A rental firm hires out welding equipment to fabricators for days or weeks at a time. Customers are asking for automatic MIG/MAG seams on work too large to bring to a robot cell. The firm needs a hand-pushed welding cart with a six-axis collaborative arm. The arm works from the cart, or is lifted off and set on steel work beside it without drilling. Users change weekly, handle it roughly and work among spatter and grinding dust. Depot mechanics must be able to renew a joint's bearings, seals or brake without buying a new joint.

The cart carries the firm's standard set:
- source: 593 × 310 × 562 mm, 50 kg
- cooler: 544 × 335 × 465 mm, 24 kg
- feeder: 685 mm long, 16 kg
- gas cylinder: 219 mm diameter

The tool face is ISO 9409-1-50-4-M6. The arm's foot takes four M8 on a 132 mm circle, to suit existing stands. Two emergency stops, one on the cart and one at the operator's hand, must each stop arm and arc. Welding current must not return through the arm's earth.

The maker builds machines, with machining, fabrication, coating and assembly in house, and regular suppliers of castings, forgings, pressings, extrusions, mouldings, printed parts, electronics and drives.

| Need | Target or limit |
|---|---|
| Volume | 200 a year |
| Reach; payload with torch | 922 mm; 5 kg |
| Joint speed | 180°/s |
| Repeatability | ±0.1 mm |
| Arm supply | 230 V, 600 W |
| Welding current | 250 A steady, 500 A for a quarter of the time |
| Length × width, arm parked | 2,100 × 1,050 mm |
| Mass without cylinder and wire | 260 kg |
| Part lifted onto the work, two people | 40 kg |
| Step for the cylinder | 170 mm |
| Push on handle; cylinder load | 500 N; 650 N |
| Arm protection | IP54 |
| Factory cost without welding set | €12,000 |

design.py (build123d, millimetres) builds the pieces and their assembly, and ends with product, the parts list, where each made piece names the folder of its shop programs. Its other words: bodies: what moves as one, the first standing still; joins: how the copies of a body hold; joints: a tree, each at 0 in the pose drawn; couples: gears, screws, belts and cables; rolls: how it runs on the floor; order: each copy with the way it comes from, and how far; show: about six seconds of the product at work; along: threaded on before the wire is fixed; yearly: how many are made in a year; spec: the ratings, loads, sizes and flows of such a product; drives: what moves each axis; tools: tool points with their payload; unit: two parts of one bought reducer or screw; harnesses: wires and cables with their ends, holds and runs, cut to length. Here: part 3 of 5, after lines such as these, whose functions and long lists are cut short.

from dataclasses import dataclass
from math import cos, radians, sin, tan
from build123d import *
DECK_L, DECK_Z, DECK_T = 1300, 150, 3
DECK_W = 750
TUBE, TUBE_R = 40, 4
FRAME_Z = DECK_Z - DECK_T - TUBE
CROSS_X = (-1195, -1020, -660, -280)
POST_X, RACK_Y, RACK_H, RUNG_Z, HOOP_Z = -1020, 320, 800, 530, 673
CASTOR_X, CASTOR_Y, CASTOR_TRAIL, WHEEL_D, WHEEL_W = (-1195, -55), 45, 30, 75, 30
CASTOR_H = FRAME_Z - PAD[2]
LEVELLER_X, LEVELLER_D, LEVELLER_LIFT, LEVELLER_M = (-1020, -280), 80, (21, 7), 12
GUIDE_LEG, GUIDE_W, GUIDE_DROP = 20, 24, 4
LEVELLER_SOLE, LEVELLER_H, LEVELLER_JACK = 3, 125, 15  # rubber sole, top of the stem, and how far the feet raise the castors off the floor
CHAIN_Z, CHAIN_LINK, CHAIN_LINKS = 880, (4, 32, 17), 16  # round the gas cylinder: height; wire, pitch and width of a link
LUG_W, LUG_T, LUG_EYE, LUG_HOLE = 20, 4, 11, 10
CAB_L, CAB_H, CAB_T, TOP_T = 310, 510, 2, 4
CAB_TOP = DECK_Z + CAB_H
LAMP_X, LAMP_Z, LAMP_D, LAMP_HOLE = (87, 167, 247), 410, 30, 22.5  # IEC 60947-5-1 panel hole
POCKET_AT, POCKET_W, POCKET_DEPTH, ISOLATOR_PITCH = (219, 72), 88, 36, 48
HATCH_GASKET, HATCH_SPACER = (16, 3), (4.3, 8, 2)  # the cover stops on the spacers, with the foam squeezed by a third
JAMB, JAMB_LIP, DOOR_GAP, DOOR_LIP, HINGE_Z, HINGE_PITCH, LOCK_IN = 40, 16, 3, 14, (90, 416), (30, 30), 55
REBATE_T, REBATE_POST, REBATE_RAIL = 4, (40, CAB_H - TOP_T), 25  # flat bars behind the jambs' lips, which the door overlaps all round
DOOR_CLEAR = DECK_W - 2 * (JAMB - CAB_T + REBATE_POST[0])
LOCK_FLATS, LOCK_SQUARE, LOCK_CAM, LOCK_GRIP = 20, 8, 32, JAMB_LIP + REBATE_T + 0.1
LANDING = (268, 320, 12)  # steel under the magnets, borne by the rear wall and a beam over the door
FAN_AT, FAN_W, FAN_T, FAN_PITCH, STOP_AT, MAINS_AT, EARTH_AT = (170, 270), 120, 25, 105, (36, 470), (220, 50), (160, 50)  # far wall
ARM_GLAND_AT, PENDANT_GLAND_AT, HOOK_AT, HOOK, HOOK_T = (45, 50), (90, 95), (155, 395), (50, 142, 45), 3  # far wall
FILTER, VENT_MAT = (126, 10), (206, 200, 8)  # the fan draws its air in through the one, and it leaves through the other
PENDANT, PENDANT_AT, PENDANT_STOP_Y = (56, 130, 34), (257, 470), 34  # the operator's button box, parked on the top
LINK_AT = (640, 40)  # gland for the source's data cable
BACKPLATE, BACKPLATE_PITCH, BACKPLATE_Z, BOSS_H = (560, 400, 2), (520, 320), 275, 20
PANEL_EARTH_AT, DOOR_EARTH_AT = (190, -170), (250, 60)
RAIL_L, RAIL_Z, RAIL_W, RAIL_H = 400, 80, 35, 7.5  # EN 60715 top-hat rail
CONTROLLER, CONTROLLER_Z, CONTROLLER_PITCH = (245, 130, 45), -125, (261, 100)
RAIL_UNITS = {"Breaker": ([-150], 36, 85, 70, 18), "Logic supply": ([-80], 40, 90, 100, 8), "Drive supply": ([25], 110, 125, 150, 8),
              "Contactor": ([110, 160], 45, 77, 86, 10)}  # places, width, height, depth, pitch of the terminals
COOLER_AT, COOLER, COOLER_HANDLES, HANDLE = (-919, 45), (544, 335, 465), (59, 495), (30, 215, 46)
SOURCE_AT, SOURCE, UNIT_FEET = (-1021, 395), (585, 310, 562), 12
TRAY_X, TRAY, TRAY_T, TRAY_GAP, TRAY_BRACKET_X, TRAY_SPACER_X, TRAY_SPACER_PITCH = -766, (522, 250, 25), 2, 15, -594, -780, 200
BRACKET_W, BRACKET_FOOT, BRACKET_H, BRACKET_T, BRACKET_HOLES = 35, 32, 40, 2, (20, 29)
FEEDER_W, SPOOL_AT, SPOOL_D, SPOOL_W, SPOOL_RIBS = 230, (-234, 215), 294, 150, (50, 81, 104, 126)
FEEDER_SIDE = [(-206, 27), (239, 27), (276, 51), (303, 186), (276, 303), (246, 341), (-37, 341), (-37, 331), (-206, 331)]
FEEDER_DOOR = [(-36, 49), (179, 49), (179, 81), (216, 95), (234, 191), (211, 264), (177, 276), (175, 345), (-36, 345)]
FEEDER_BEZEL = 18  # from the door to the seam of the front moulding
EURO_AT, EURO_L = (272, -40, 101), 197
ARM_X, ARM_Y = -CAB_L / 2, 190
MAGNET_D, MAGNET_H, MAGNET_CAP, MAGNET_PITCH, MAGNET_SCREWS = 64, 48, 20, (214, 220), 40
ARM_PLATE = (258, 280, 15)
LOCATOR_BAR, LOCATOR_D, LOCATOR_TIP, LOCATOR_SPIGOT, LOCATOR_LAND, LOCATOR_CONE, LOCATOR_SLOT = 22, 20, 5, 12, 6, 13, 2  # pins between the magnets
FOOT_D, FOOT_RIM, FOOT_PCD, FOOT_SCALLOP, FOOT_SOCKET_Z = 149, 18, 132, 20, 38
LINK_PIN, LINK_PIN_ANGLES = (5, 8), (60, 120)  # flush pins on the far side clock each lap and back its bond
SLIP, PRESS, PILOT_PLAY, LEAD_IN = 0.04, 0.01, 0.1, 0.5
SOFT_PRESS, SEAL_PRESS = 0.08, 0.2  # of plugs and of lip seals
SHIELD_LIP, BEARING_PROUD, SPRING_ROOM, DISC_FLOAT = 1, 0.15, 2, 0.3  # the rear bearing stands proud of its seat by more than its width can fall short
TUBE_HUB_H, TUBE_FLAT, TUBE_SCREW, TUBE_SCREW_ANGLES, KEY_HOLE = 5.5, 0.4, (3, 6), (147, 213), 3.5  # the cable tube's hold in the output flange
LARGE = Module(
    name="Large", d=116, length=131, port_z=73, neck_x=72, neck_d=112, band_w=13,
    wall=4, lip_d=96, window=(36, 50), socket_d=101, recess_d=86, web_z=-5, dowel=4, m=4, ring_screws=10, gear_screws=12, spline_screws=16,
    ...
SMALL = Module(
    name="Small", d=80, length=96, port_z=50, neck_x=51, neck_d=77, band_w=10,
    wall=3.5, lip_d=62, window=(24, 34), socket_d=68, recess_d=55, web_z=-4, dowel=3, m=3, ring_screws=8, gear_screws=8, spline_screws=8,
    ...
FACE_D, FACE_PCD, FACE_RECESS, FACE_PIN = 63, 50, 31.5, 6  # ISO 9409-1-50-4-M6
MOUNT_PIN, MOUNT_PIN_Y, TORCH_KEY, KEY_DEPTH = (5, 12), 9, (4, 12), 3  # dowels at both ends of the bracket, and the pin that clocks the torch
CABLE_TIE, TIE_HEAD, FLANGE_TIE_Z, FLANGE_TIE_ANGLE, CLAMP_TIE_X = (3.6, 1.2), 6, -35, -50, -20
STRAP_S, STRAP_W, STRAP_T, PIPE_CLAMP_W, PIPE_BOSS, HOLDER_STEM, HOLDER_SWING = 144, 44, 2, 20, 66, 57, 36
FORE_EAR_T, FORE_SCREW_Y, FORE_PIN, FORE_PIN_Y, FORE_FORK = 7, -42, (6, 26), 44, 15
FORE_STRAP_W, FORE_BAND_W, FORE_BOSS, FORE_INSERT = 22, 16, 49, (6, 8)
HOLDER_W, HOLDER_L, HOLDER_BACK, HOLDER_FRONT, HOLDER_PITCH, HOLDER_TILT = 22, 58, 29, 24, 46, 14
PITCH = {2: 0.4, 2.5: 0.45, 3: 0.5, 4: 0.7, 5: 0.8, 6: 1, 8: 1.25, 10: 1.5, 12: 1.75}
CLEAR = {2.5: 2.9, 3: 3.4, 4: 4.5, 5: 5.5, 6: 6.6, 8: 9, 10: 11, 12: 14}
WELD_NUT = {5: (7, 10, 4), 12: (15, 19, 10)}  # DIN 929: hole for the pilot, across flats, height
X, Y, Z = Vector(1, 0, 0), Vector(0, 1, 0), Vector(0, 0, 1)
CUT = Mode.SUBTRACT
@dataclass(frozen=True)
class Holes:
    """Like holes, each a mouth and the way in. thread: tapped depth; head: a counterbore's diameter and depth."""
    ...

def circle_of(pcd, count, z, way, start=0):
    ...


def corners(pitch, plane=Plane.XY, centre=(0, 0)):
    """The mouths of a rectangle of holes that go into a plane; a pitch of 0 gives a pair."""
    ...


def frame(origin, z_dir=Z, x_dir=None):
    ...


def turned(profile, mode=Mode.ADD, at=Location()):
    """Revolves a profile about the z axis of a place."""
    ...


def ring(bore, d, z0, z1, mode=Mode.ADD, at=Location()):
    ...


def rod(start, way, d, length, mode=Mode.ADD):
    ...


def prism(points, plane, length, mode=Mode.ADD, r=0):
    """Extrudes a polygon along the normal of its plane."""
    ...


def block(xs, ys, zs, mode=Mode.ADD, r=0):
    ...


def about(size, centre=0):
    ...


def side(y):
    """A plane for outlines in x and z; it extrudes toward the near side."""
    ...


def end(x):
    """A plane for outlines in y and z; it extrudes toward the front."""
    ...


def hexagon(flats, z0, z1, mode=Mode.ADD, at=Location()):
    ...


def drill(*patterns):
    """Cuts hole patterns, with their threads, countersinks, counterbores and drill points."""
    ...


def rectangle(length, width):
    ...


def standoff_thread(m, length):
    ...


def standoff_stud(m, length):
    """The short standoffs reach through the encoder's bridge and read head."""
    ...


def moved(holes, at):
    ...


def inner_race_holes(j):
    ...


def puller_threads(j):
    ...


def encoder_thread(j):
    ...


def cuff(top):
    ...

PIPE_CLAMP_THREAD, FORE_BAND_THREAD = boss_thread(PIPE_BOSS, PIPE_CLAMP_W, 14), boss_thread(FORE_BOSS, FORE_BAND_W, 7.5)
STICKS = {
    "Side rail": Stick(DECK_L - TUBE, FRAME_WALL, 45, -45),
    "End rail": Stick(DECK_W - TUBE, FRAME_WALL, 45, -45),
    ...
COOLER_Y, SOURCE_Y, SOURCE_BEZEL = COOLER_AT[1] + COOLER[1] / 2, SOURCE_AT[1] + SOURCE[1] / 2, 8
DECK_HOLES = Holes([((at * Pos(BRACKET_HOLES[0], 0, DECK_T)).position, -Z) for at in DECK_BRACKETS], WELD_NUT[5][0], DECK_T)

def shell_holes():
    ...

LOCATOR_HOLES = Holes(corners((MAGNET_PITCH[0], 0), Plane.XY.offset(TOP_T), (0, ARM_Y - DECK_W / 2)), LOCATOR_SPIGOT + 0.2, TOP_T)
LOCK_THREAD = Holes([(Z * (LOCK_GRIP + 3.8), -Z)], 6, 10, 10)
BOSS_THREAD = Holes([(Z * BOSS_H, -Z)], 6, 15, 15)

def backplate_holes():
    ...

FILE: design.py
def make_mounting_panel():
    with BuildPart() as panel:
        block(about(BACKPLATE[0]), about(BACKPLATE[1]), (0, BACKPLATE[2]), r=5)
        drill(Holes(corners(BACKPLATE_PITCH, Plane.XY.offset(BACKPLATE[2])), 7.5, BACKPLATE[2]), Holes([(Vector(PANEL_EARTH_AT), Z)], 5, BACKPLATE[2]), *backplate_holes().values())
    return panel.part


def make_din_rail():
    half = [(13.5, 0), (13.5, RAIL_H - 1), (RAIL_W / 2, RAIL_H - 1), (RAIL_W / 2, RAIL_H), (12.5, RAIL_H), (12.5, 1)]
    with BuildPart() as rail:
        prism(half + [(-y, z) for y, z in reversed(half)], end(-RAIL_L / 2), RAIL_L)
        drill(Holes([(X * x, Z) for x in (*about(RAIL_L - 20), 0)], CLEAR[4], 1))
    return rail.part


TERMINAL_Z, COLLAR_H = 22, 4


def make_rail_unit(name):
    """Switchgear that clips on the rail; the lips' top is at z = 0."""
    _, width, height, depth, pitch = RAIL_UNITS[name]
    with BuildPart() as unit:
        block(about(width), about(height), (-4, depth), r=2)
        block(about(width), about(RAIL_W), (-1, 0), CUT)
        block(about(width), about(RAIL_W - 4), (-4, 0), CUT)
        for way in (Y, -Y):
            count = 2 if way != Y or name == "Breaker" else 4 if name == "Contactor" else 3
            drill(Holes([(Vector(pitch * (k - (count - 1) / 2), way.Y * height / 2, TERMINAL_Z), -way) for k in range(count)], 4.5, 10))
        if "supply" in name:
            with BuildSketch(Plane.XY.offset(depth)):
                with GridLocations(1, 8, 1, 7):
                    Rectangle(width - 14, 3)
            extrude(amount=-1, mode=CUT)
        else:
            for span in ((-height, -22.5), (22.5, height)):
                block(about(width), span, (depth - 20, depth), CUT)
            block(about(width - 8), (-2, 10), (depth, depth + (10 if name == "Breaker" else 2)), r=2)
    return unit.part


CONTROLLER_PORTS = {name: (Vector(out.X * CONTROLLER[0] / 2, out.Y * CONTROLLER[1] / 2, 24) + Z.cross(out) * along, out, pitch, pins) for name, along, out, pitch, pins in (
    ("logic", 80, Y, 3.81, 2), ("pendant", 0, Y, 3.81, 8), ("drive", -85, Y, 7.9, 2), ("lamps", 0, -X, 3.81, 6),
    ("stop", 28, X, 3.81, 12), ("arm", -28, X, 5.08, 7), ("link", 60, -Y, 3.81, 8))}
EARTH_TAB = Vector(105, -CONTROLLER[1] / 2, 14)


def make_controller():
    length, width, height = CONTROLLER
    with BuildPart() as box:
        block(about(length), about(width), (0, height), r=4)
        block(about(length + 32), about(width - 10), (0, 2), r=4)
        with BuildSketch(Plane.XY.offset(height)):
            with GridLocations(10, 1, 16, 1):
                SlotOverall(80, 4, rotation=90)
        extrude(amount=-2, mode=CUT)
        for p, out, pitch, pins in CONTROLLER_PORTS.values():
            prism(rectangle(pitch * pins + 3, 3 * pitch + 2), Plane(p, Z.cross(out), out), COLLAR_H)
        prism(rectangle(8, 4), Plane(EARTH_TAB, X, -Y), COLLAR_H)
        drill(Holes(corners(CONTROLLER_PITCH, Plane.XY.offset(2)), CLEAR[4], 2))
    return box.part


FAN_THREADS = Holes([(p, Z) for p, _ in corners((FAN_PITCH, FAN_PITCH))], 4, 12, 12)


def make_fan_frame():
    with BuildPart() as fan:
        block(about(FAN_W), about(FAN_W), (0, FAN_T), r=6)
        ring(0, FAN_W - 4, 0, FAN_T - 3, CUT)
        for d in (44, 62, 80, 98):
            ring(d, d + 14, 0, FAN_T, CUT)
        block(about(FAN_W), about(5), (FAN_T - 3, FAN_T))
        block(about(5), about(FAN_W), (FAN_T - 3, FAN_T))
        drill(FAN_THREADS)
    return fan.part


def make_fan_impeller():
    with BuildPart() as impeller:
        ring(0, 42, 3, FAN_T - 3)
        for k in range(7):
            prism([(-9, 5), (-8, 4), (9, 18), (8, 19)], Plane(Rot(0, 0, 360 * k / 7) * Location(end(16))), 39)
    return impeller.part


FILTER_HOLES = Holes(corners((FAN_PITCH, FAN_PITCH), Plane.XY.offset(FILTER[1])), CLEAR[4], FILTER[1], head=(9, FILTER[1] - 1.5))


def make_fan_filter():
    """A louvred cover over a filter mat"""
    width, height = FILTER
    with BuildPart() as cover:
        block(about(width), about(width), (0, height), r=8)
        ring(0, FAN_W - 4, 0, height - 2, CUT)
        with BuildSketch(Plane.XY.offset(height)):
            with GridLocations(1, 8, 1, 11):
                SlotOverall(80, 5.5)
        extrude(amount=-2, mode=CUT)
        drill(FILTER_HOLES)
    return cover.part


def make_vent_mat():
    with BuildPart() as mat:
        block(about(VENT_MAT[0]), about(VENT_MAT[1]), (-VENT_MAT[2], 0), r=5)
    return mat.part


PENDANT_TAIL = Vector(0, PENDANT[1] / 2 + 18, PENDANT[2] / 2)


def make_button_box():
    """Keys for start, pause and hand guiding, under an emergency stop"""
    width, length, height = PENDANT
    with BuildPart() as box:
        block(about(width), about(length), (0, height), r=10)
        fillet(box.edges().group_by(Axis.Z)[-1], 3)
        rod(PENDANT_TAIL, -Y, 16, 20)
        rod((0, PENDANT_STOP_Y, height), Z, 24, 4)
        for y in (-6, -27, -48):
            turned([(0, 0), (16, 0), (16, 3, 1), (0, 3)], at=Pos(0, y, height))
    return box.part


LAMP_DEPTH = 46


def make_lamp_body():
    with BuildPart() as lamp:
        turned([(0, -LAMP_DEPTH), (20, -LAMP_DEPTH, 1), (20, -16), (22, -16), (22, 0), (LAMP_D, 0), (LAMP_D, 9, 1.5), (24, 9), (24, 4), (0, 4)])
    return lamp.part


def make_lamp_lens(sounder=False):
    with BuildPart() as lens:
        ring(0, 24, 4, 12)
        fillet(lens.edges().sort_by(Axis.Z)[-1], 2.5)
        if sounder:
            for d in (0, 8, 15):
                ring(d, d + 3, 11, 12, CUT)
    return lens.part


def make_stop_button():
    with BuildPart() as button:
        turned([(0, 4), (24, 4), (24, 18), (40, 20), (40, 30, 4), (0, 30)])
    return button.part


ISOLATOR_THREADS = Holes([(p, Z) for p, _ in corners((ISOLATOR_PITCH, ISOLATOR_PITCH))], 4, 8, 8)
ISOLATOR_DEPTH, ISOLATOR_PLATE = 55, 4


def make_isolator_body():
    with BuildPart() as body:
        block(about(60), about(60), (0, 9), r=4)
        block(about(48), about(54), (9, ISOLATOR_DEPTH), r=4)
        drill(ISOLATOR_THREADS, Holes([(Vector(), Z)], 8.1, 20))
    return body.part


def make_isolator_plate():
    with BuildPart() as plate:
        block(about(64), about(64), (0, ISOLATOR_PLATE), r=4)
        turned([(0, 1), (58, 1), (58, 9), (64, 12), (64, 16), (0, 16)])
        drill(Holes(corners((ISOLATOR_PITCH, ISOLATOR_PITCH), Plane.XY.offset(16)), CLEAR[4], 16, head=(8, 16 - ISOLATOR_PLATE)), Holes([(Vector(), Z)], 8.1, 16, head=(14, 3)))
    return plate.part


def make_isolator_knob():
    with BuildPart() as knob:
        turned([(0, -16), (8, -16), (8, 1), (12, 1), (12, 2.9), (8, 2.9), (8, 16.1), (58, 16.1), (58, 25, 2), (0, 25)])
        prism([(-31, -5), (20, -8), (20, 8), (-31, 5)], Plane.XY.offset(18), 22, r=4)
        rod((23.5, 0, 25), -Z, 6, 9, CUT)  # for a padlock
    return knob.part


TIE_MOUNT_H = 6


def make_tie_mount():
    with BuildPart() as mount:
        block(about(25), about(25), (0, 2), r=2)
        block(about(10), about(8), (2, TIE_MOUNT_H))
        block(about(6), about(8), (2, 4.5), CUT)
    return mount.part


# ================================================================ magnet base
def arm_plate_holes():
    t, top = ARM_PLATE[2], Plane.XY.offset(ARM_PLATE[2])
    return {"foot": Holes(circle_of(FOOT_PCD, 4, t, -Z, 45), 8, t, t),
            "pins": Holes(circle_of(FOOT_PCD, 2, t, -Z), 8, 10.5, blind=True, reamed=True),  # blind, so that the foot shuts the dowels in
            "locators": Holes(corners((MAGNET_PITCH[0], 0), top), LOCATOR_D, t, reamed=True),
            "spindles": Holes(corners(MAGNET_PITCH, top), 16, t),
            "magnets": Holes([m for p, _ in corners(MAGNET_PITCH) for m in corners((0, MAGNET_SCREWS), top, (p.X, p.Y))], CLEAR[6], t)}

def arm_plate_outline():
    with BuildSketch() as shape:
        RectangleRounded(*ARM_PLATE[:2], 4)
    return shape.sketch


def locator_slot():
    """The second pin stands in a slot, which takes up the error of their spacing."""
    with BuildSketch() as slot:
        with Locations((MAGNET_PITCH[0] / 2, 0)):
            SlotCenterToCenter(LOCATOR_SLOT, LOCATOR_D)
    return slot.sketch


def make_arm_plate():
    with BuildPart() as plate:
        extrude(arm_plate_outline(), ARM_PLATE[2])
        drill(*arm_plate_holes().values())
        extrude(locator_slot(), ARM_PLATE[2], mode=CUT)
    return plate.part


def locator_profile():
    """Its cone leads the arm plate home before the magnets land, and its shank takes the first joint's torque"""
    d, shoulder, land = LOCATOR_D - 2 * SLIP, MAGNET_TOP - 2, MAGNET_TOP + LOCATOR_LAND
    return [(0, 0.5 - TOP_T), (LOCATOR_SPIGOT, 0.5 - TOP_T, LEAD_IN), (LOCATOR_SPIGOT, 0), (LOCATOR_BAR, 0), (LOCATOR_BAR, shoulder),
            (d, shoulder), (d, land), (LOCATOR_TIP, land + LOCATOR_CONE), (0, land + LOCATOR_CONE)]


def make_locating_pin():
    with BuildPart() as pin:
        turned(locator_profile())
    return pin.part


MAGNET_TOP = MAGNET_H + MAGNET_CAP
MAGNET_THREADS = Holes(corners((0, MAGNET_SCREWS), Plane.XY.offset(MAGNET_TOP)), 6, 14, 14)
HANDLE_Z = MAGNET_TOP + ARM_PLATE[2] + 1
HANDLE_PIN = frame((-10, 0, 5), X)


def make_magnet_body():
    with BuildPart() as body:
        turned([(0, 0), (MAGNET_D, 0, 1), (MAGNET_D, MAGNET_H), (50.1, MAGNET_H), (50.1, MAGNET_H / 2), (0, MAGNET_H / 2)])
    return body.part


def make_magnet_cap():
    with BuildPart() as cap:
        turned([(12.1, MAGNET_H), (MAGNET_D + 1, MAGNET_H), (MAGNET_D + 1, MAGNET_TOP, 4), (12.1, MAGNET_TOP)])
        drill(MAGNET_THREADS)
    return cap.part


def make_magnet_rotor():
    """The upper disc, which a half turn sets with or against the fixed one"""
    with BuildPart() as rotor:
        turned([(0, MAGNET_H / 2 + 0.1), (50, MAGNET_H / 2 + 0.1), (50, MAGNET_H - 0.1), (12, MAGNET_H - 0.1), (12, HANDLE_Z), (0, HANDLE_Z)])
        hexagon(10, HANDLE_Z, HANDLE_Z + 16)
        ring(0, 3, 0, 20, CUT, Pos(0, 0, HANDLE_Z) * HANDLE_PIN)
    return rotor.part


def make_magnet_handle():
    with BuildPart() as handle:
        with BuildSketch(side(7)):
            with Locations((0, 19)):
                RectangleRounded(60, 19, 2)
            with Locations((0, 26)):
                Circle(21)
            with Locations((0, 9.5)):
                Rectangle(60, 10, align=(Align.CENTER, Align.MAX), mode=CUT)
            with Locations((0, 34)):
                SlotOverall(20, 13, mode=CUT)
        extrude(amount=14)
        ring(0, 20, 0, 22)
        hexagon(10 + SLIP, 0, 16, CUT)
        ring(0, 3, 0, 20, CUT, HANDLE_PIN)
    return handle.part


# ================================================================ welding equipment, bought as units
def unit_threads(length, back=0):
    return Holes([(Vector(-back, 0, BRACKET_HOLES[1]), X), (Vector(length, 0, BRACKET_HOLES[1]), -X)], 5, 12, 12)


def add_unit_feet(length, width):
    for p, _ in corners((length - 120, width - 70), centre=(length / 2, 0)):
        rod(p, Z, 40, UNIT_FEET)


COOLER_FRONT = 3
COOLER_SCREWS = [(22, 433), (273, 433), (528, 433), (528, 348), (22, 348), (22, 60), (273, 60), (528, 60)]
COOLER_TOP_SCREWS = [(451, -105), (451, 105), (533, 0)]
SOURCE_SCREWS = [(30, 474), (440, 477), (493, 518)]


def make_cooler_case():
    length, width, height = COOLER
    with BuildPart() as case:
        prism([(-width / 2, UNIT_FEET), (width / 2, UNIT_FEET), (width / 2, height), (-width / 2, height)], end(0), length - COOLER_FRONT, r=4)
        for y in about(width):
            block((0, length), about(1.2, y), (height - 50, height - 49), CUT)
        add_unit_feet(length, width)
        drill(unit_threads(length))
    return case.part


COOLER_PORTS = [(-130, 440), (80, 440)]


def add_collars(x, way, ports):
    """The sockets and couplings on an end face, each a place and a diameter."""
    for y, z, d in ports:
        rod((x, y, z), way, d, COLLAR_H)


def make_cooler_front():
    length, width, height = COOLER
    with BuildPart() as front:
        block((length - COOLER_FRONT, length), about(width - 3), (UNIT_FEET, height - 1.5))
        with BuildSketch(end(length)):
            with Locations((0, 200)):
                with GridLocations(130, 16, 2, 14):
                    SlotOverall(110, 6)
        extrude(amount=-2, mode=CUT)
        add_collars(length, X, [(*p, 18) for p in COOLER_PORTS])
        drill(Holes(unit_threads(length).mouths[1:], CLEAR[5], COOLER_FRONT))
    return front.part


def make_cooler_handle():
    width, length, height = HANDLE
    with BuildPart() as handle:
        prism([(-length / 2, 0), (length / 2, 0), (length / 2 - 22, height), (22 - length / 2, height)], end(-width / 2), width)
        fillet(handle.edges().filter_by(Axis.X).group_by(Axis.Z)[-1], 16)
        prism([(22 - length / 2, -30), (length / 2 - 22, -30), (length / 2 - 45, height - 15), (45 - length / 2, height - 15)], end(-width / 2), width, CUT, 10)
        for y in about(length - 10):
            block(about(14), about(36, y), (12, height), CUT)
    return handle.part


def make_case_screw():
    with BuildPart() as screw:
        turned([(0, 0), (11, 0), (11, 0.8), (8, 0.8), (8, 3.2, 1.2), (0, 3.2)])
        block(about(5), about(1), (1.8, 4), CUT)
        block(about(1), about(5), (1.8, 4), CUT)
    return screw.part


SOURCE_CASE = [(0, 0), (489, 0), (489, 469), (452, 479), (439, 524), (433, SOURCE[2]), (0, SOURCE[2])]
SOURCE_BROW, SOURCE_CHIN = (545, SOURCE[2]), (SOURCE[0], 425)
SOURCE_FASCIA = Plane((SOURCE_CHIN[0] - 26, 0, SOURCE_CHIN[1] - 8), Y, (SOURCE_BROW[1] - SOURCE_CHIN[1], 0, SOURCE_CHIN[0] - SOURCE_BROW[0]))
SOURCE_TOP_THREADS = [Holes(corners((0, TRAY_SPACER_PITCH), Plane.XY.offset(SOURCE[2]), (TRAY_SPACER_X - SOURCE_AT[0], 0)), 10, 18, 18),
                      Holes(corners((0, TRAY[1] + 2 * BRACKET_T - 2 * BRACKET_HOLES[0]), Plane.XY.offset(SOURCE[2]), (TRAY_BRACKET_X - SOURCE_AT[0], 0)), 5, 12, 12)]


RETURN_SOCKET, PLUS_SOCKET, FEEDER_SOCKET = (SOURCE[0], -85, 105), (-SOURCE_BEZEL, -50, 340), (FEEDER_SIDE[0][0], 70, 80)
LINK_SOCKET = (SOURCE[0], LINK_AT[0] - SOURCE_Y, LINK_AT[1])
SOURCE_PORTS = {"feeder": (60, 420, 30), "mains": (100, 120, 40), "cooler": (-110, 120, 30), "trigger": (-115, 320, 18), "sensing": (-115, 360, 18)}
FEEDER_PORTS, FEEDER_WATER = {"control": (70, 150, 30), "gas": (70, 220, 16)}, [(-50, 45), (-20, 45)]
TORCH_WATER = [(25, 97), (55, 97)]  # quick couplings beside the Euro socket
WELDING_PIN, WELDING_PLUG_L = 13, 42  # EN 60974-12, size 50-70


def welding_socket(at, way):
    return Holes([(Vector(at), way)], WELDING_PIN, SOURCE_BEZEL)


def make_welding_plug():
    with BuildPart() as plug:
        turned([(0, 0.5 - SOURCE_BEZEL), (WELDING_PIN + 2 * PRESS, 0.5 - SOURCE_BEZEL, 1), (WELDING_PIN + 2 * PRESS, 0), (32, 0, 1), (32, 24), (21, WELDING_PLUG_L), (0, WELDING_PLUG_L)])
    return plug.part


def shouldered(width, z0, z1, shoulder):
    """A case's cross-section, with its two upper edges bevelled."""
    half = [(width / 2, z0), (width / 2, z1 - shoulder), (width / 2 - shoulder, z1)]
    return half + [(-y, z) for y, z in reversed(half)]


def make_source_case():
    _, width, height = SOURCE
    with BuildPart() as case:
        prism(shouldered(width, UNIT_FEET, height, 14), end(0), SOURCE[0])
        prism(SOURCE_CASE, side(width), 2 * width, Mode.INTERSECT)
        for y in about(width):
            block((0, SOURCE[0]), about(2, y), (height - 42, height - 40), CUT)
        add_unit_feet(489, width)
        drill(*SOURCE_TOP_THREADS)
    return case.part


def make_source_front():
    length, width, height = SOURCE
    with BuildPart() as front:
        with BuildSketch(side(width / 2)) as flank:
            Polygon((400, UNIT_FEET), (length, UNIT_FEET), SOURCE_CHIN, SOURCE_BROW, (400, height), align=None)
            fillet(flank.vertices().filter_by_position(Axis.X, 500, length).filter_by_position(Axis.Y, 400, height), 35)
        extrude(amount=width)
        prism(shouldered(width, 0, height, 14), end(0), length, Mode.INTERSECT)
        prism(SOURCE_CASE, side(width), 2 * width, CUT)
        prism([(22 - width / 2, 0), (width / 2 - 22, 0), (width / 2 - 22, 122), (22 - width / 2, 122)], SOURCE_FASCIA, 40, CUT, 10)
        with BuildSketch(end(length)):
            with Locations((0, 280)):
                with GridLocations(1, 22, 1, 9):
                    SlotOverall(width - 70, 10)
        extrude(amount=-8, mode=CUT)
        add_collars(length, X, [(*LINK_SOCKET[1:], 18)])
        drill(unit_threads(length), welding_socket(RETURN_SOCKET, -X))
    return front.part


def make_source_back():
    with BuildPart() as back:
        prism(shouldered(SOURCE[1] - 2, UNIT_FEET, SOURCE[2] - 1, 14), end(-SOURCE_BEZEL), SOURCE_BEZEL)
        add_collars(-SOURCE_BEZEL, -X, SOURCE_PORTS.values())
        drill(unit_threads(SOURCE[0], SOURCE_BEZEL), welding_socket(PLUS_SOCKET, X))
    return back.part


def make_fascia(width, height):
    with BuildPart() as fascia:
        block(about(width), about(height), (0, 2), r=6)
        for x in about(width / 2):
            turned([(0, 1), (26, 1), (22, 18, 2), (0, 18)], at=Pos(x, -height / 4))
            block(about(50, x), about(24, height / 5), (1, 2), CUT)
    return fascia.part


def make_display():
    with BuildPart() as display:
        block(about(50), about(24), (1, 2.5))
    return display.part


def make_eye_bolt():
    with BuildPart() as eye:
        turned([(0, 0), (20, 0), (16, 5), (0, 5)])
        with Locations(frame((0, 0, 18), Y)):
            Torus(13, 4)
    return eye.part


FEEDER_THREADS = Holes([(Vector(TRAY_BRACKET_X - TRAY_X, -way.Y * (TRAY[1] / 2 - TRAY_T), BRACKET_HOLES[1] - TRAY_GAP - TRAY_T), way) for way in (Y, -Y)], 5, 14, 14)
FEEDER_FASCIA = Plane((FEEDER_SIDE[3][0] - 24, 0, FEEDER_SIDE[3][1]), Y, (FEEDER_SIDE[4][1] - FEEDER_SIDE[3][1], 0, FEEDER_SIDE[3][0] - FEEDER_SIDE[4][0]))
SPOOL_FRAME = frame((SPOOL_AT[0], -FEEDER_W / 2 - 10, SPOOL_AT[1]), -Y, X)
LATCH_AT, LATCH = (97, 90), (27, 41)


def make_feeder_body():
    with BuildPart() as body:
        with BuildSketch(side(FEEDER_W / 2 - 2)) as flank:
            Polygon(*FEEDER_SIDE, align=None)
            fillet(flank.vertices().filter_by_position(Axis.X, 200, 400), 30)
        extrude(amount=FEEDER_W - 4)
        chamfer([e for face in body.faces().filter_by(Axis.Y) for e in face.edges() if e.center().X > 0], 12)
        block((-210, FEEDER_DOOR[0][0]), (-FEEDER_W, -60), (161, 400), CUT)
        prism(FEEDER_DOOR, side(FEEDER_W), 2 * FEEDER_W, CUT)
        prism([(-85, 6), (85, 6), (85, 122), (-85, 122)], FEEDER_FASCIA, 40, CUT, 8)
        prism([(-85, 62), (85, 62), (85, 175), (-85, 175)], end(EURO_AT[0]), 60, CUT, 8)
        prism([(y, z) for y, z in zip(sorted(about(TRAY[1] - 2 * TRAY_T) * 2), (28, 0, 0, 28))], end(FEEDER_SIDE[0][0]), FEEDER_SIDE[1][0] - FEEDER_SIDE[0][0] - 12, r=4)
        ring(0, SPOOL_D, -SPOOL_W, 0, CUT, SPOOL_FRAME)
        add_collars(FEEDER_SOCKET[0], -X, [*FEEDER_PORTS.values(), *((*p, 18) for p in FEEDER_WATER)])
        add_collars(EURO_AT[0], X, [(*p, 18) for p in TORCH_WATER])
        seam = [(x + FEEDER_BEZEL, z) for x, z in FEEDER_DOOR[1:-1]]
        for y in about(FEEDER_W - 4):
            prism(seam + [(x + 1.5, z + (z - FEEDER_SIDE[3][1]) / 100) for x, z in reversed(seam)], side(y + 1), 2, CUT)
        drill(FEEDER_THREADS, welding_socket(FEEDER_SOCKET, X), Holes([(Vector(EURO_AT), -X)], 30, 21), Holes([(p, Z) for p, _ in corners((0, TRAY_SPACER_PITCH), centre=(TRAY_SPACER_X - TRAY_X, 0))], 30, 10))
    return body.part


def make_feeder_door():
    with BuildPart() as door:
        prism(FEEDER_DOOR, side(FEEDER_W / 2), FEEDER_W)
        prism(shouldered(FEEDER_W, 0, FEEDER_DOOR[-1][1], 16), end(-100), 400, Mode.INTERSECT)
    return door.part


def make_feeder_latch():
    with BuildPart() as latch:
        block(about(LATCH[0]), about(LATCH[1]), (0, 3), r=3)
        block(about(15), (-12, 8), (1, 3), CUT, 2)
    return latch.part


def make_spool_cover():
    with BuildPart() as cover:
        ring(0, SPOOL_D, -SPOOL_W, 0)
        fillet(cover.edges().sort_by(Axis.Z)[-1], 14)
        for r in SPOOL_RIBS:
            turned([(2 * r - 5, -1), (2 * r + 5, -1), (2 * r + 1, 1.5), (2 * r - 1, 1.5)])
        ring(0, 6, 0, 1)
        ring(SPOOL_D - 3, SPOOL_D, -72, -70, CUT)
    return cover.part


def make_torch_plug():
    """The Euro central connector with its nut and strain relief."""
    with BuildPart() as plug:
        turned([(0, -20), (30 + SOFT_PRESS, -20, 1), (30 + SOFT_PRESS, 0), (50, 0), (50, 28, 3), (38, 28), (38, 78), (44, 78, 2), (44, 130), (41, EURO_L, 1), *cuff(EURO_L)])
        for y in about(44):
            block(about(10), about(6, y), (88, 112), CUT)
    return plug.part


# The return clamp: two levers pressed from sheet to a channel, which face each other. x runs to the jaws, and the lower lever's back lies on z = 0.
LEVER_T, LEVER_W, LEVER_PIVOT, RIVET_D = 1.5, (26, 22.6), Vector(54, 0, 21), 6
LOWER_LEVER = ([(-76, 0), (30, 0), (100, 10)], [(100, 16), (74, 16), (63, 29), (45, 29), (28, 11), (-76, 9)])  # its back, and the edge of its cheeks
UPPER_LEVER = ([(-76, 30), (54, 41), (96, 39)], [(96, 31), (74, 29), (62, 13), (46, 13), (28, 29), (-76, 21)])
CLAMP_SPRING_X, CLAMP_SLEEVE_L, CLAMP_JAW_X, CLAMP_JAW_L = 18, 58, 89, 24
CLAMP_BARREL, CLAMP_TAIL = (17, 18), frame((-78, 0, 5), (-1, 0, -1.2), Y)


def lever_back(lever, x):
    """The height of a lever's back."""
    (x0, z0), (x1, z1) = next(pair for pair in zip(lever[0], lever[0][1:]) if x <= pair[1][0])
    return z0 + (z1 - z0) * (x - x0) / (x1 - x0)


def pressed_lever(lever, width, inward):
    back, cheeks = lever
    with BuildPart() as channel:
        with BuildSketch(side(width / 2)) as flank:
            Polygon(*back, *cheeks, align=None)
            fillet(flank.vertices().filter_by_position(Axis.X, 0, 90), 8)
        lump = extrude(amount=width, dir=-Y)
        fillet([e for f in lump.faces().filter_by(Axis.Y) for e in f.edges() if abs(e.center().Z - lever_back(lever, min(e.center().X, back[-1][0]))) < 0.5], 2 * LEVER_T)
        floor = [(x + past, z + inward * LEVER_T) for (x, z), past in zip(back, (-1, 0, 1))]
        prism(floor + [(x, z + inward * 40) for x, z in reversed(floor)], side(width / 2 - LEVER_T), width - 2 * LEVER_T, CUT)
        ring(0, RIVET_D, *about(2 * width), CUT, frame(LEVER_PIVOT, Y))
    return channel.part


def make_earth_clamp():
    """The lower lever, with the barrel in which the lead is crimped."""
    d, (root, mouth) = CLAMP_BARREL[0], about(CLAMP_BARREL[1])
    with BuildPart() as lever:
        add(pressed_lever(LOWER_LEVER, LEVER_W[0], 1))
        turned([(0, root), (d, root, 2), (d, mouth, 1), (0, mouth)], at=CLAMP_TAIL)
    return lever.part


def make_earth_clamp_lever():
    return pressed_lever(UPPER_LEVER, LEVER_W[1], -1)


def make_earth_clamp_sleeve():
    """The dipped grip on the upper lever."""
    (x0, z0), (x1, z1) = UPPER_LEVER[0][:2]
    with BuildPart() as sleeve:
        with Locations(Plane((x0 - 4, 0, z0 - 5), Y, (x1 - x0, 0, z1 - z0))):
            Box(LEVER_W[1] + 4, 14, CLAMP_SLEEVE_L, align=(Align.CENTER, Align.CENTER, Align.MIN))
        fillet(sleeve.edges() - sleeve.faces().sort_by(Axis.X)[-1].edges(), 5)
        add(make_earth_clamp_lever(), mode=CUT)
    return sleeve.part


def make_earth_clamp_rivet():
    half = [(RIVET_D, LEVER_W[0] / 2), (11, LEVER_W[0] / 2), (9, LEVER_W[0] / 2 + 1.8), (0, LEVER_W[0] / 2 + 2.6)]
    with BuildPart() as rivet:
        turned(half + [(d, -z) for d, z in reversed(half)], at=frame(LEVER_PIVOT, Y))
    return rivet.part


def make_earth_clamp_spring():
    """Its ground ends bear in the two channels."""
    low, high, wire = LEVER_T, lever_back(UPPER_LEVER, CLAMP_SPRING_X - 9) - LEVER_T, 3
    with BuildPart() as spring:
        with BuildLine(mode=Mode.PRIVATE) as coil:
            Helix(6, high - low, 7, (CLAMP_SPRING_X, 0, low))
        with BuildSketch(Plane(coil.line @ 0, z_dir=coil.line % 0)):
            Circle(wire / 2)
        sweep(path=coil.line, is_frenet=True)
        block(about(30, CLAMP_SPRING_X), about(30), (low, high), Mode.INTERSECT)
    return spring.part


def make_earth_clamp_jaw():
    """A toothed copper shoe on the floor of a channel."""
    length = CLAMP_JAW_L
    teeth = [(length / 2 - length * k / 8, 13 - 2.5 * (k % 2)) for k in range(9)]
    with BuildPart() as jaw:
        prism([(-length / 2, 0), (length / 2 - 6, 0), (length / 2, 6), *teeth], side(9), 18)
    return jaw.part


def make_clamp_tie():
    """A cable tie round the handles of the return clamp."""
    (width, t), top = CABLE_TIE, lever_back(UPPER_LEVER, CLAMP_TIE_X + CABLE_TIE[0])
    half = [(LEVER_W[0] / 2, 0), (LEVER_W[0] / 2, 12), (LEVER_W[1] / 2 + 0.2, top)]
    with BuildPart() as strap:
        with BuildSketch(end(CLAMP_TIE_X)):
            handles = Polygon(*half, *((-y, z) for y, z in reversed(half)), align=None)
            offset(amount=t)
            with Locations((-LEVER_W[0] / 2 - TIE_HEAD / 2, top * 0.6)):
                RectangleRounded(TIE_HEAD, TIE_HEAD, 1)
            add(handles, mode=CUT)
        extrude(amount=width)
    return strap.part


# ================================================================ pieces
WHITE, BLUE, BLACK = "#e4e6e6 paint", "#0f6fc6 paint", "black paint"
ARM_WHITE, GREY, YELLOW, PLASTIC, ZINC = "#eeeeea paint", "#8b8d90", "#e39a22 paint", "#1d1e20 plastic", "zinc steel"
STEEL, SHEET, ALU, CAST = "mild steel S235", "steel DC01", "aluminium 6061-T6", "aluminium A356"
PIECES = {}


def made(name, material, finish, **more):
    PIECES[name] = {"folder": name.lower().replace(" ", "_"), "material": material, "finish": finish, **more}


def bought(name, what, finish=None, material=None, grams=None, threads=(), **more):
    listed = []
    for t in threads:
        listed += [t] if isinstance(t, dict) else [{"male": False, "d": t.d, "pitch": t.pitch, "from": list(p), "to": list(p + way * t.thread)} for p, way in t.mouths]
    PIECES[name] = {"bought": what, **{k: v for k, v in (("finish", finish), ("material", material), ("grams", grams), ("threads", listed)) if v}, **more}


def thread(male, d, pitch, z0, z1):
    return {"male": male, "d": d, "pitch": pitch, "from": [0, 0, z0], "to": [0, 0, z1]}


def unit(what, *parts):
    for name, *rest in parts:
        bought(name, what, *rest)


def only(holes, k):
    return Holes(holes.mouths[k:k + 1], holes.d, holes.depth, holes.thread)


for name in (*STICKS, "Deck", "Castor pad", "Cabinet top", "Landing plate", "Rebate post", "Rebate rail", "Door stop", "Chain lug", "Cable hook", "Locating pin"):
    made(name, STEEL, WHITE)
for name in ("Cabinet shell", "Isolator pocket", "Rear panel guide", "Front panel guide", "Door"):
    made(name, SHEET, WHITE)
made("Near side panel", SHEET, BLUE)
made("Far side panel", SHEET, BLUE)
made("Hatch cover", SHEET, "#0b0e22 paint")
made("Hatch gasket", "foam", "black rubber")  # closed-cell EPDM
made("Feeder tray", SHEET, BLACK)
made("Tray spacer", STEEL, BLACK)
made("Angle bracket", SHEET, ZINC)
made("Mounting panel", "galvanised steel DX51D", ZINC)
made("Rating plate", "aluminium 5052-H32", "#10141f paint")
for name in ("Arm plate", "Tool flange", "Tool adapter", "Torch bracket", "Torch clamp", "Torch clamp cap"):
    made(name, ALU, "aluminium")
made("Foot", ALU, ARM_WHITE)
made("Foot insulator", "phenolic laminate", "#d8dad2 plastic")
made("Elbow", CAST, ARM_WHITE)
made("Upper arm tube", ALU, ARM_WHITE)
made("Forearm tube", ALU, ARM_WHITE)
made("Large tube end", ALU, GREY + " paint")
made("Small tube end", ALU, ARM_WHITE)
made("Tool board", "FR4", "green")
for name in ("Forearm clamp", "Forearm clamp lid"):
    made(name, "PA12", PLASTIC)
made("Conduit saddle", ALU, BLACK)
made("Conduit cap", "acetal (POM)", PLASTIC)

for j, size, motor, brake, steady, grams in ((LARGE, 25, "76x24 48 V 500 W 1.6 N m", 1.8, 6703, (190, 90, 160, 400, 470, 560, 155, 250, 25)),
                                             (SMALL, 14, "45x12 48 V 80 W 0.25 N m", 0.35, 6700, (50, 35, 45, 115, 165, 105, 28, 85, 8))):
    n, m = j.name, j.small_m
    made(f"{n} housing", CAST, ARM_WHITE)
    for part in ("output flange", "motor carrier", "end shield", "encoder bridge"):
        made(f"{n} {part}", ALU, "aluminium")
    made(f"{n} rotor shaft", "alloy steel 42CrMo4", "steel")  # as sold, 30 HRC
    made(f"{n} cable tube", "stainless steel 304", "stainless steel")
    made(f"{n} bearing retainer", "stainless steel 304", "stainless steel")
    made(f"{n} cap", "PC-ABS", "#d9d7d4 plastic")
    made(f"{n} cap ring", "TPU", "#ee6a45 plastic")
    made(f"{n} cap gasket", "foam", "grey rubber")  # closed-cell EPDM
    made(f"{n} seam band", "TPU", "#eeeeea plastic")
    made(f"{n} driver board", "FR4", "green")
    unit(f"strain wave reducer SHG-{size}-100-2SO-SP with crossed roller bearing and one-piece wave generator, bored {j.cam_d} H6 with a flat",
         (f"{n} circular spline", "steel", "steel", grams[0]), (f"{n} flexspline", "steel", "steel", grams[1]), (f"{n} wave generator", "steel", "steel", grams[2], [puller_threads(j)]),
         (f"{n} crossed roller inner ring", "steel", "steel", grams[3], [inner_race_holes(j)]), (f"{n} crossed roller outer ring", "steel", "steel", grams[4]))
    unit(f"frameless torque motor {motor}", (f"{n} stator", "copper", "steel", grams[5]), (f"{n} rotor", "blackened steel", "steel", grams[6]))
    unit(f"spring-applied brake 48 V 6 W {brake} N m", (f"{n} brake", "blackened steel", "steel", grams[7]), (f"{n} brake disc", "steel", "steel", grams[8]))
    unit(f"BEARING {j.bearing_name}", (f"{n} bearing inner ring",), (f"{n} bearing outer ring",))
    unit("thin-section ball bearing {}-ZZ {}x{}x{}".format(steady, *j.tube_bearing), (f"{n} tube bearing inner ring", "steel", "steel"), (f"{n} tube bearing outer ring", "steel", "steel"))
    bought(f"{n} retaining ring", f"spiral retaining ring for a DIN 471 groove, {j.bearing[0]}x{j.shaft_ring[1]}", "blackened steel", "spring steel", flexible=True)
    bought(f"{n} circlip", f"circlip DIN 471 {j.cam_d}x{j.circlip[1]}", "blackened steel", "spring steel", flexible=True)
    bought(f"{n} set screw", "ISO4026 M{}x{}".format(*j.set_screw))
    bought(f"{n} grommet", f"rubber grommet for a {j.grommet[1]} mm hole, bore {j.grommet[0]:.0f}", "black rubber", "silicone")
    bought(f"{n} preload spring", f"bearing preload wave spring for a {j.bearing[1]} mm bore, {j.wave_spring[1]} free, {j.wave_spring[2]} N at {SPRING_ROOM}", "blackened steel", "spring steel", flexible=True)
    for part, sizes in (("output seal", j.seal), ("nose seal", j.nose_seal), ("shaft seal", j.shaft_seal)):
        bought(f"{n} {part}", "rotary shaft lip seal {}x{}x{} NBR".format(*sizes), "black rubber", "rubber NBR")
    bought(f"{n} motor encoder ring", f"absolute magnetic encoder ring {j.encoder_d[1]} mm, 17 bit", "blackened steel", "aluminium", None, [encoder_thread(j)])
    bought(f"{n} output encoder ring", f"absolute magnetic encoder ring {j.encoder_d[0]} mm, 19 bit", "blackened steel", "aluminium")
    bought(f"{n} encoder read head", f"dual absolute encoder read head {j.encoder_d[1]} mm, 3.3 V, SPI", "#14213d plastic", "FR4")
    for part, length in zip(("long standoff", "short standoff"), j.posts):
        bought(f"{n} {part}", f"hex standoff M{m}x{length} male-female", "brass", "brass", None, [standoff_thread(m, length), thread(True, m, PITCH[m], 0, -standoff_stud(m, length))])
bought("Tube set screw", "ISO4026 M{}x{}".format(*TUBE_SCREW))
bought("Elbow grommet", f"rubber grommet for a {LARGE.grommet[1]} mm hole, bore {SMALL.grommet[0]:.0f}", "black rubber", "silicone")
bought("Tube bush", f"rubber cable bush for a {SMALL.tube_bore} mm tube, bore {SMALL.grommet[0]:.0f}", "black rubber", "silicone")
made("Grey seam band", "TPU", GREY + " plastic", folder="large_seam_band")

unit("low-profile swivel castor 75 mm with brake, polyurethane wheel, 200 kg", ("Castor plate", ZINC, "steel", 280), ("Castor fork", ZINC, "steel", 330), ("Castor wheel", "#cfd07c plastic", "PA6", 150))
unit("levelling foot M12x80, 80 mm pad with non-slip sole", ("Leveller pad", "black rubber", "PA6", 110), ("Leveller sole", "black rubber", "rubber NBR"),
     ("Leveller stem", ZINC, "steel", 100, [thread(True, LEVELLER_M, PITCH[LEVELLER_M], 45, LEVELLER_H)]))
for m, (*_, height) in WELD_NUT.items():
    bought(f"Weld nut M{m}", f"weld nut DIN 929 M{m}", WHITE, STEEL, None, [thread(False, m, PITCH[m], 0, height)])
bought("Clinch nut", "CLINCH M4")
bought("Earth stud", "STUD M5x20")
bought("Rivet", "RIVET 4x3")
bought("Leveller lock nut", "ISO4032 M12")
bought("Toothed washer", "toothed lock washer DIN 6798 A 5.3", ZINC, "spring steel")
bought("Earth nut", "ISO4032 M5")
bought("Weld boss", "tapped weld stud ISO 13918 M6x20", "steel", STEEL, None, [BOSS_THREAD])
bought("Tube plug", "square tube plug 40x40", "white plastic", "LDPE")
bought("Cable gland", "GLAND M16")
bought("Gland nut", "gland lock nut M16x1.5", PLASTIC, "PA6", None, [thread(False, 16, 1.5, 0, 5)])
bought("Arm gland", "cable gland M20x1.5 for 7 to 13 mm", PLASTIC, "PA6", None, [thread(True, 20, 1.5, 0, -8)])
bought("Arm gland nut", "gland lock nut M20x1.5", PLASTIC, "PA6", None, [thread(False, 20, 1.5, 0, 5)])
bought("Cylinder chain", "long-link chain DIN 5685 C 4x32 with two quick links", ZINC, "steel")
bought("Fan filter", "fan filter 120 mm with G3 mat and snap-on louvre", PLASTIC, "ABS", 45)
bought("Vent mat", "filter mat G3 206x200x8 on self-adhesive hook tape", "black rubber", "foam")
unit("hand-held button box 24 V with emergency stop, two NC contacts, and a magnet back", ("Button box", PLASTIC, "ABS", 220), ("Button box collar", "yellow plastic", "PA6", 6),
     ("Button box stop", "red plastic", "PA6", 15))
bought("Panel nut", "panel nut M22x1", ZINC, "zinc", None, [thread(False, 22, 1, 0, 4)])
bought("Tie mount", "self-adhesive cable tie mount 25x25", "white plastic", "PA6")
unit("butt hinge 50x48", ("Jamb hinge leaf", ZINC, "steel"), ("Door hinge leaf", ZINC, "steel"))
unit("quarter-turn cam lock 22 mm with detent", ("Lock housing", "chrome", "zinc", None, [thread(True, 22, 1, 0, DOOR_LIP)]), ("Lock insert", "chrome", "zinc", None, [LOCK_THREAD]))
bought("Lock cam", f"flat lock cam {LOCK_CAM} mm, {LOCK_SQUARE} mm square", ZINC, "steel")
bought("Door seal", "self-adhesive hollow D-section door seal 12x17, EPDM sponge", "black rubber", "rubber EPDM", 110)
bought("Hatch spacer", "spacer washer {}x{}x{}".format(*HATCH_SPACER), ZINC, "steel")
bought("Top-hat rail", "top-hat rail EN 60715 35x7.5", ZINC, "steel")
bought("Breaker", "miniature circuit breaker 2-pole C10 230 V with rail clip", "light grey plastic", "PA6 V0", 220)
bought("Logic supply", "power supply 230 V to 24 V 60 W with rail clip", "#35507a plastic", "PC V0", 330)
bought("Drive supply", "power supply 230 V to 48 V 960 W with rail clip", "aluminium", "aluminium", 2470)
bought("Contactor", "DC contactor 25 A with mirror contact, 24 V coil with suppressor, with rail clip", "dark grey plastic", "PA6 V0", 480)
bought("Controller", "robot control box 24 V 20 W with two-channel safety relay, CAN FD, Ethernet, 48 V inrush limiter, brake chopper and 16 A electronic fuse", BLACK, "aluminium", 2100)
unit("fan 120x25 24 V 3 W with guard", ("Fan frame", PLASTIC, "PBT-GF30", 120, [FAN_THREADS]), ("Fan impeller", PLASTIC, "PBT-GF30", 50))
LAMP_THREAD = [thread(True, 22, 1, 0, -16)]
unit("pilot lamp 22 mm LED green 24 V 0.5 W", ("Green lamp", "chrome", "PA6", 22, LAMP_THREAD), ("Green lens", "#2ef0b0 plastic", "PC", 4))
unit("pilot lamp 22 mm LED red 24 V 0.5 W", ("Red lamp", "chrome", "PA6", 22, LAMP_THREAD), ("Red lens", "#7d0f22 plastic", "PC", 4))
unit("buzzer 22 mm 24 V 0.5 W", ("Buzzer", PLASTIC, "PA6", 22, LAMP_THREAD), ("Buzzer cap", "#3a1218 plastic", "PC", 4))
unit("emergency stop switch 22 mm, two NC contacts", ("Emergency stop", "yellow plastic", "PA6", 45, LAMP_THREAD), ("Emergency stop button", "red plastic", "PA6", 15))
bought("Isolator", "load isolator switch 2-pole 230 V 25 A", "dark grey plastic", "PA6 V0", 140, [ISOLATOR_THREADS])
unit("isolator handle 64x64 red on yellow with detent", ("Isolator plate", "#f0c24a plastic", "PC", 35), ("Isolator knob", "#c2131f plastic", "PC", 40))
unit("hand-turned permanent magnet clamp 64 mm, 1.35 kN, with detent", ("Magnet body", "stainless steel", "steel", 780), ("Magnet cap", "#c4182f paint", "aluminium", 160, [MAGNET_THREADS]), ("Magnet rotor", "steel", "steel", 390))
bought("Magnet handle", "T-handle with eye, 10 mm hexagon", PLASTIC, "PA6-GF30")
unit("welding water cooler 9 L, 380 V 300 W", ("Cooler case", "#0a47b4 paint", "steel", 22500, [only(unit_threads(COOLER[0]), 0), Holes([(Vector(COOLER[0] - COOLER_FRONT, 0, BRACKET_HOLES[1]), -X)], 5, 9, 9)]),
     ("Cooler front", BLACK, "steel", 1200), ("Cooler handle", PLASTIC, "PA6", 110), ("Cooler case screw", ZINC, "steel"))
unit("MIG/MAG inverter power source 500 A, 380 V three-phase", ("Source case", YELLOW, "steel", 46500, SOURCE_TOP_THREADS), ("Source front", PLASTIC, "steel", 2000, [only(unit_threads(SOURCE[0]), 1)]),
     ("Source back", PLASTIC, "steel", 1100, [Holes(unit_threads(0, SOURCE_BEZEL).mouths[:1], 5, SOURCE_BEZEL, SOURCE_BEZEL)]), ("Source fascia", "#9c9c98 plastic", "PC", 200),
     ("Source display", "#a01830 plastic", "PC", 10), ("Source eye bolt", "stainless steel", "steel", 50), ("Source case screw", ZINC, "steel"))
unit("four-roll MIG feeder 24 V for 270 mm spools", ("Feeder body", PLASTIC, "steel", 11000, [FEEDER_THREADS]), ("Feeder door", YELLOW, "steel", 3200), ("Spool cover", "#28292b plastic", "PP", 1500),
     ("Feeder latch", PLASTIC, "PA6", 10), ("Feeder fascia", "#77776f plastic", "PC", 120))
bought("Torch plug", "Euro central connector of the torch package", PLASTIC, "PA6", 350)
unit("water-cooled robot MIG torch 500 A with swan neck", ("Torch", "#26292b plastic", "PA6-GF30", 780), ("Torch nozzle", "chrome", "copper", 90), ("Torch body screw", ZINC, "steel"))
bought("Welding plug", "welding plug EN 60974-12, 50-70", "black rubber", "brass", 90)
unit("work return clamp 500 A", ("Earth clamp", "#8d8470 paint", "steel"), ("Earth clamp lever", "#8d8470 paint", "steel"), ("Earth clamp sleeve", "#30363a plastic", "PVC"),
     ("Earth clamp rivet", ZINC, "steel"), ("Earth clamp spring", ZINC, "steel"), ("Earth clamp jaw", "copper", "copper"), ("Earth clamp screw", ZINC, "steel"))
bought("Clamp tie", "cable tie 3.6x150", "white plastic", "PA6", 1)
bought("Seam sensor", "laser seam sensor 24 V 5 W, RS-485", "#b4b5b0 paint", "aluminium", 240)
unit("drag-teaching grip with key pod 24 V", ("Teach grip", PLASTIC, "aluminium", 190), ("Teach grip ring", "#8e1c30 paint", "aluminium", 30), ("Pod socket", "chrome", "brass", 15), ("Pod plug", PLASTIC, "PA6", 12),
     ("Pod jack", "chrome", "brass", 8), ("Pod jack plug", PLASTIC, "PA6", 4))
bought("Base socket", "panel socket M23 7-pole with leads", "chrome", "brass", 60, [thread(True, 20, 1.5, 0, -9)])
bought("Tool socket", "panel socket M8 6-pole with leads", "chrome", "brass", 8, [thread(True, 8, 1, 0, -10)])
bought("Tool lamp", "panel LED lamp 8 mm green 3 V", "#5cf5a8 plastic", "PC", 2, [thread(True, 8, 1, 0, -10)])
bought("Tool plug", "angled plug M8 6-pole", "#e6dc28 plastic", "PA6", 9)
bought("Flange tie", "cable tie 3.6x250", "white plastic", "PA6", 1)
bought("Pipe clamp", "T-bolt band clamp 86-91 with M6 boss", "stainless steel", "stainless steel 304", 140, [PIPE_CLAMP_THREAD])
bought("Clamp liner", "rubber clamp liner band 44x2", "black rubber", "rubber EPDM")
bought("Forearm band", "worm-drive band clamp 70-90 with M6 boss", "stainless steel", "stainless steel 304", None, [FORE_BAND_THREAD])
bought("Forearm liner", f"rubber clamp liner band {FORE_STRAP_W}x2", "black rubber", "rubber EPDM")
bought("Lid insert", f"INSERT M5x{FORE_INSERT[1]}")
bought("Lid pin", "slotted spring pin ISO 8752 {}x{}".format(*FORE_PIN), "steel", "spring steel")
bought("Forearm washer", "large washer ISO 7093 M6", ZINC, "steel")
bought("Lid screw", "ISO7380 M5x16", "stainless steel")
bought("Holder spacer", f"spacer sleeve 6.6x{HOLDER_W}x{HOLDER_STEM}", BLACK, "aluminium")
DOWELS = {"Large dowel": (LARGE.dowel, 10), "Small dowel": (SMALL.dowel, 10), "Tool dowel": (FACE_PIN, 12), "Handle pin": (3, 20),
          "Link pin": LINK_PIN, "Bracket dowel": MOUNT_PIN, "Torch key pin": TORCH_KEY}
for name, (d, length) in DOWELS.items():
    bought(name, f"ISO2338 {d}x{length}")
bought("Foot dowel", "insulating dowel pin 8x20, zirconia", "white plastic", "ceramic", 6)
bought("Insulating bush", "flanged insulating bush for M8, glass-epoxy G10", "#d8dad2 plastic", "phenolic laminate")
bought("Foot washer", "ISO7089 M8")
SCREW_KINDS = {"ISO4762": "Cap screw", "ISO10642": "Countersunk screw", "ISO7380": "Button screw", "ISO4017": "Hex bolt"}


# ================================================================ how the pieces go together
COPIES, BODIES, JOINS, JOINTS, ORDER = {}, {"cart": []}, [], [], []


def axis_of(at):
    return Plane(at).z_dir


def place(piece, places, body="cart"):
    """Sets copies of a piece on a body, and gives their names."""
    names = []
    for at in places if isinstance(places, list) else [places]:
        COPIES.setdefault(piece, []).append(at)
        names.append(f"{piece}-{len(COPIES[piece])}")
    BODIES.setdefault(body, []).extend(names)
    return names


def join(copies, others, how):
    JOINS.extend([a, b, how] for a in copies for b in others)


def joint(name, on, moves, at, axis=None, kind="hinge", **more):
    JOINTS.append({"name": name, "type": kind, "on": on, "moves": moves, "at": list(at.position), "axis": list(axis_of(at) if axis is None else axis), **more})


def by_the_door(way):
    """From a side wall of the cabinet, past the rebate and out at the front."""
    return [list(way * 85), [CAB_L, 0, 0]]

class Bench:
    """The steps of a sub-assembly, or of the whole cart."""

    def __init__(self, name=None):
        self.name, self.steps = name, [] if name else ORDER

    def put(self, copies, way=None, travel=40, **more):
        self.steps.append({"put": copies, **({} if way is None else {"from": list(way), "travel": travel}), **more})
        return copies

    def fit(self, piece, places, way=None, travel=40, body="cart", to=(), by=None, **more):
        copies = self.put(place(piece, places, body), way, travel, **more)
        join(copies, to, by)
        return copies

    def screw(self, standard, m, length, holes, at=Location(), lift=0, body="cart", then=()):
        """Screws into a pattern of holes, their heads lift above the mouths, or down in the counterbores. then: the rest of a crooked way out."""
        name, ways = f"{SCREW_KINDS[standard]} M{m}x{length}", {}
        bought(name, f"{standard} M{m}x{length}")
        for mouth, way in moved(holes, at).mouths:
            seat = mouth + way * ((holes.head[1] if holes.head else 0) - lift)
            ways.setdefault(tuple(round(-v, 5) + 0 for v in way), []).extend(place(name, frame(seat, -way), body))
        for way, copies in ways.items():
            if then:
                self.put(copies, path=[list(Vector(way) * (length + 8)), *map(list, then)])
            else:
                self.put(copies, way, length + 8)

    def nuts(self, piece, holes, at, sheet, by, body="cart"):
        """Captive nuts behind a pattern of holes in a sheet."""
        mouths = moved(holes, at).mouths
        self.fit(piece, [frame(mouth + way * holes.depth, way) for mouth, way in mouths], mouths[0][1], 10, body, sheet, by)

    def earth(self, name, lugs, sheet=(), body="cart"):
        """An earth point: a stud if the sheet takes one, a toothed washer on bare metal, and a nut each side of every lug."""
        at = EARTH_POINTS[name]
        if sheet:
            self.fit("Earth stud", at * Rot(180, 0, 0), axis_of(at), 25, body, sheet, "press")
        way_in = {"way": -axis_of(at)} if sheet else {"path": by_the_door(-axis_of(at))}
        self.fit("Toothed washer", at * Pos(0, 0, -CAB_T - 0.6), body=body, **way_in)
        EARTH_STACKS[name] = [self.fit("Earth nut", at * Pos(0, 0, z), body=body, **way_in)[0] for z in EARTH_NUTS[:lugs + 1]]

    def done(self):
        ORDER.append({"group": self.name, "steps": self.steps})
        return ["@" + self.name]


line = Bench()
CABINET = Pos(-CAB_L, 0, DECK_Z)
POCKET = CABINET * frame((POCKET_AT[0], CAB_T + POCKET_DEPTH, POCKET_AT[1]), -Y, X)
BACK = CABINET * frame((CAB_T + BOSS_H, DECK_W / 2, BACKPLATE_Z), X, Y)
TOP = Pos(-CAB_L / 2, DECK_W / 2, CAB_TOP - TOP_T)
CASTORS = [Pos(x, y, 0) * Rot(0, 0, turn) for x, turn in zip(CASTOR_X, (180, 0)) for y in (CASTOR_Y, DECK_W - CASTOR_Y)]
LEVELLERS = [Pos(x, y, 0) for y in (TUBE / 2, DECK_W - TUBE / 2) for x in LEVELLER_X]
CHAIN_LUGS = [frame((x, y - TUBE_R - LUG_T, CHAIN_Z), Y, -X) for x, y in ((POST_X - TUBE / 2, TUBE), (-DECK_L, RACK_Y + TUBE / 2))]
CABLE_HOOK = CABINET * Pos(HOOK_AT[0], DECK_W, HOOK_AT[1])
BUTTON_BOX = CABINET * Pos(*PENDANT_AT, CAB_H)


def near_wall(spot):
    return CABINET * frame((spot[0], 0, spot[1]), -Y, X)


def far_wall(spot):
    return CABINET * frame((spot[0], DECK_W, spot[1]), Y, -X)


def lying(start, along, inward):
    """A tube's place: where its axis starts, the way it runs, and the short side of its mitres."""
    return frame(start, along.cross(inward), along)


def weld_trolley():
    """MAG welds throughout, stitched on sheet; the cabinet's seams are sealed, and the weldment is powder coated as one."""
    z, near, away, rear, front = FRAME_Z + TUBE / 2, TUBE / 2, DECK_W - TUBE / 2, TUBE / 2 - DECK_L, -TUBE / 2
    weld = lambda piece, places, way, to, travel=60: line.fit(piece, places, way, travel, to=to, by="weld")
    rails = line.fit("Side rail", lying((rear, near, z), X, Y))
    ends = weld("End rail", [lying((rear, near, z), Y, X), lying((front, near, z), Y, -X)], Y, rails)
    crosses = weld("Cross tube", [lying((x, TUBE, z), Y, X) for x in CROSS_X], Z, rails)
    rails = rails + weld("Side rail", lying((rear, away, z), X, -Y), Y, ends + crosses)
    for k, at in enumerate(CASTORS):
        weld("Castor pad", at * Pos(0, 0, CASTOR_H), -Z, [rails[k % 2], crosses[0] if k < 2 else ends[1]])
    for k, at in enumerate(LEVELLERS):
        weld(f"Weld nut M{LEVELLER_M}", at * frame(Z * FRAME_Z, -Z), -Z, [rails[k // 2]])
    deck = weld("Deck", Pos(0, 0, DECK_Z - DECK_T), Z, rails + ends + crosses)
    line.nuts("Weld nut M5", DECK_HOLES, Pos(0, 0, DECK_Z - DECK_T), deck, "weld")
    top = DECK_Z + RACK_H - TUBE / 2
    posts = weld("Rack post", [lying((POST_X, near, DECK_Z), Z, Y), lying((POST_X, RACK_Y, DECK_Z), Z, -Y), lying((rear, RACK_Y, DECK_Z), Z, X)], Z, deck)
    weld("Cross rung", lying((POST_X, TUBE, RUNG_Z), Y, Z), X, posts[:2])
    weld("Rack rung", lying((rear + TUBE / 2, RACK_Y, RUNG_Z), X, Z), -Y, posts[1:])
    weld("Push bar", lying((POST_X, near, top), Y, -Z), Z, posts[:2])
    weld("Rack bar", lying((rear, RACK_Y, top), X, -Z), Z, posts[1:])
    hoop = weld("Hoop post", lying((POST_X, away, DECK_Z), Z, X), Z, deck) + weld("Hoop rail", lying((rear, RACK_Y + TUBE / 2, HOOP_Z), Y, X), Y, posts[2:])
    weld("Rack bar", lying((rear, away, HOOP_Z), X, -Y), Y, hoop)
    for at, post in zip(CHAIN_LUGS, posts[::2]):
        weld("Chain lug", at, -X, [post])
    walls = Bench("cabinet walls")
    shell = walls.fit("Cabinet shell", CABINET)
    walls.nuts("Clinch nut", shell_holes()["hinges"], CABINET, shell, "press")
    line.put(walls.done(), Z, 60)
    join(shell, deck, "weld")
    weld("Isolator pocket", POCKET, Y, shell)
    weld("Cable hook", CABLE_HOOK, Y, shell)
    weld("Weld boss", [BACK * Pos(p - Z * BOSS_H) for p, _ in corners(BACKPLATE_PITCH)], X, shell)
    x, (width, height) = -JAMB_LIP - REBATE_T / 2, REBATE_POST
    jambs = weld("Rebate post", [Pos(x, y, DECK_Z) for y in about(DOOR_CLEAR + width, DECK_W / 2)], -X, shell + deck)
    sill, head = weld("Rebate rail", [frame((x, (DECK_W - DOOR_CLEAR) / 2, z), Y, X) for z in about(height - REBATE_RAIL, DECK_Z + height / 2)], X, jambs)
    join([sill], deck, "weld")
    weld("Door stop", frame((-JAMB_LIP, 3 * JAMB, DECK_Z), X, Y), X, [sill])
    lid = Bench("cabinet lid")
    plate = lid.fit("Cabinet top", TOP)
    lid.fit("Locating pin", [TOP * Pos(p) for p, _ in LOCATOR_HOLES.mouths], Z, to=plate, by="weld")
    underside = CAB_TOP - TOP_T - LANDING[2]
    landing = lid.fit("Landing plate", Pos(ARM_X, ARM_Y, underside), -Z, to=plate, by="weld")
    beam = lid.fit("Cabinet beam", lying((ARM_X + MAGNET_PITCH[0] / 2, CAB_T, underside - TUBE / 2), Y, X), -Z, to=landing, by="weld")
    line.put(lid.done(), Z, 80)
    join(plate + beam, shell, "weld")
    join(plate, [head], "weld")
    for y, post in ((GUIDE_W / 2, posts[:1]), (DECK_W - GUIDE_W / 2, hoop[:1])):
        weld("Rear panel guide", frame((POST_X + TUBE / 2, y, DECK_Z), X, Y), X, post + deck)
        weld("Front panel guide", frame((-CAB_L, y, DECK_Z), -X, -Y), -X, shell + deck)
    line.fit("Tube plug", Pos(POST_X, away, HOOP_Z + TUBE / 2), Z, to=hoop[:1], by="press")
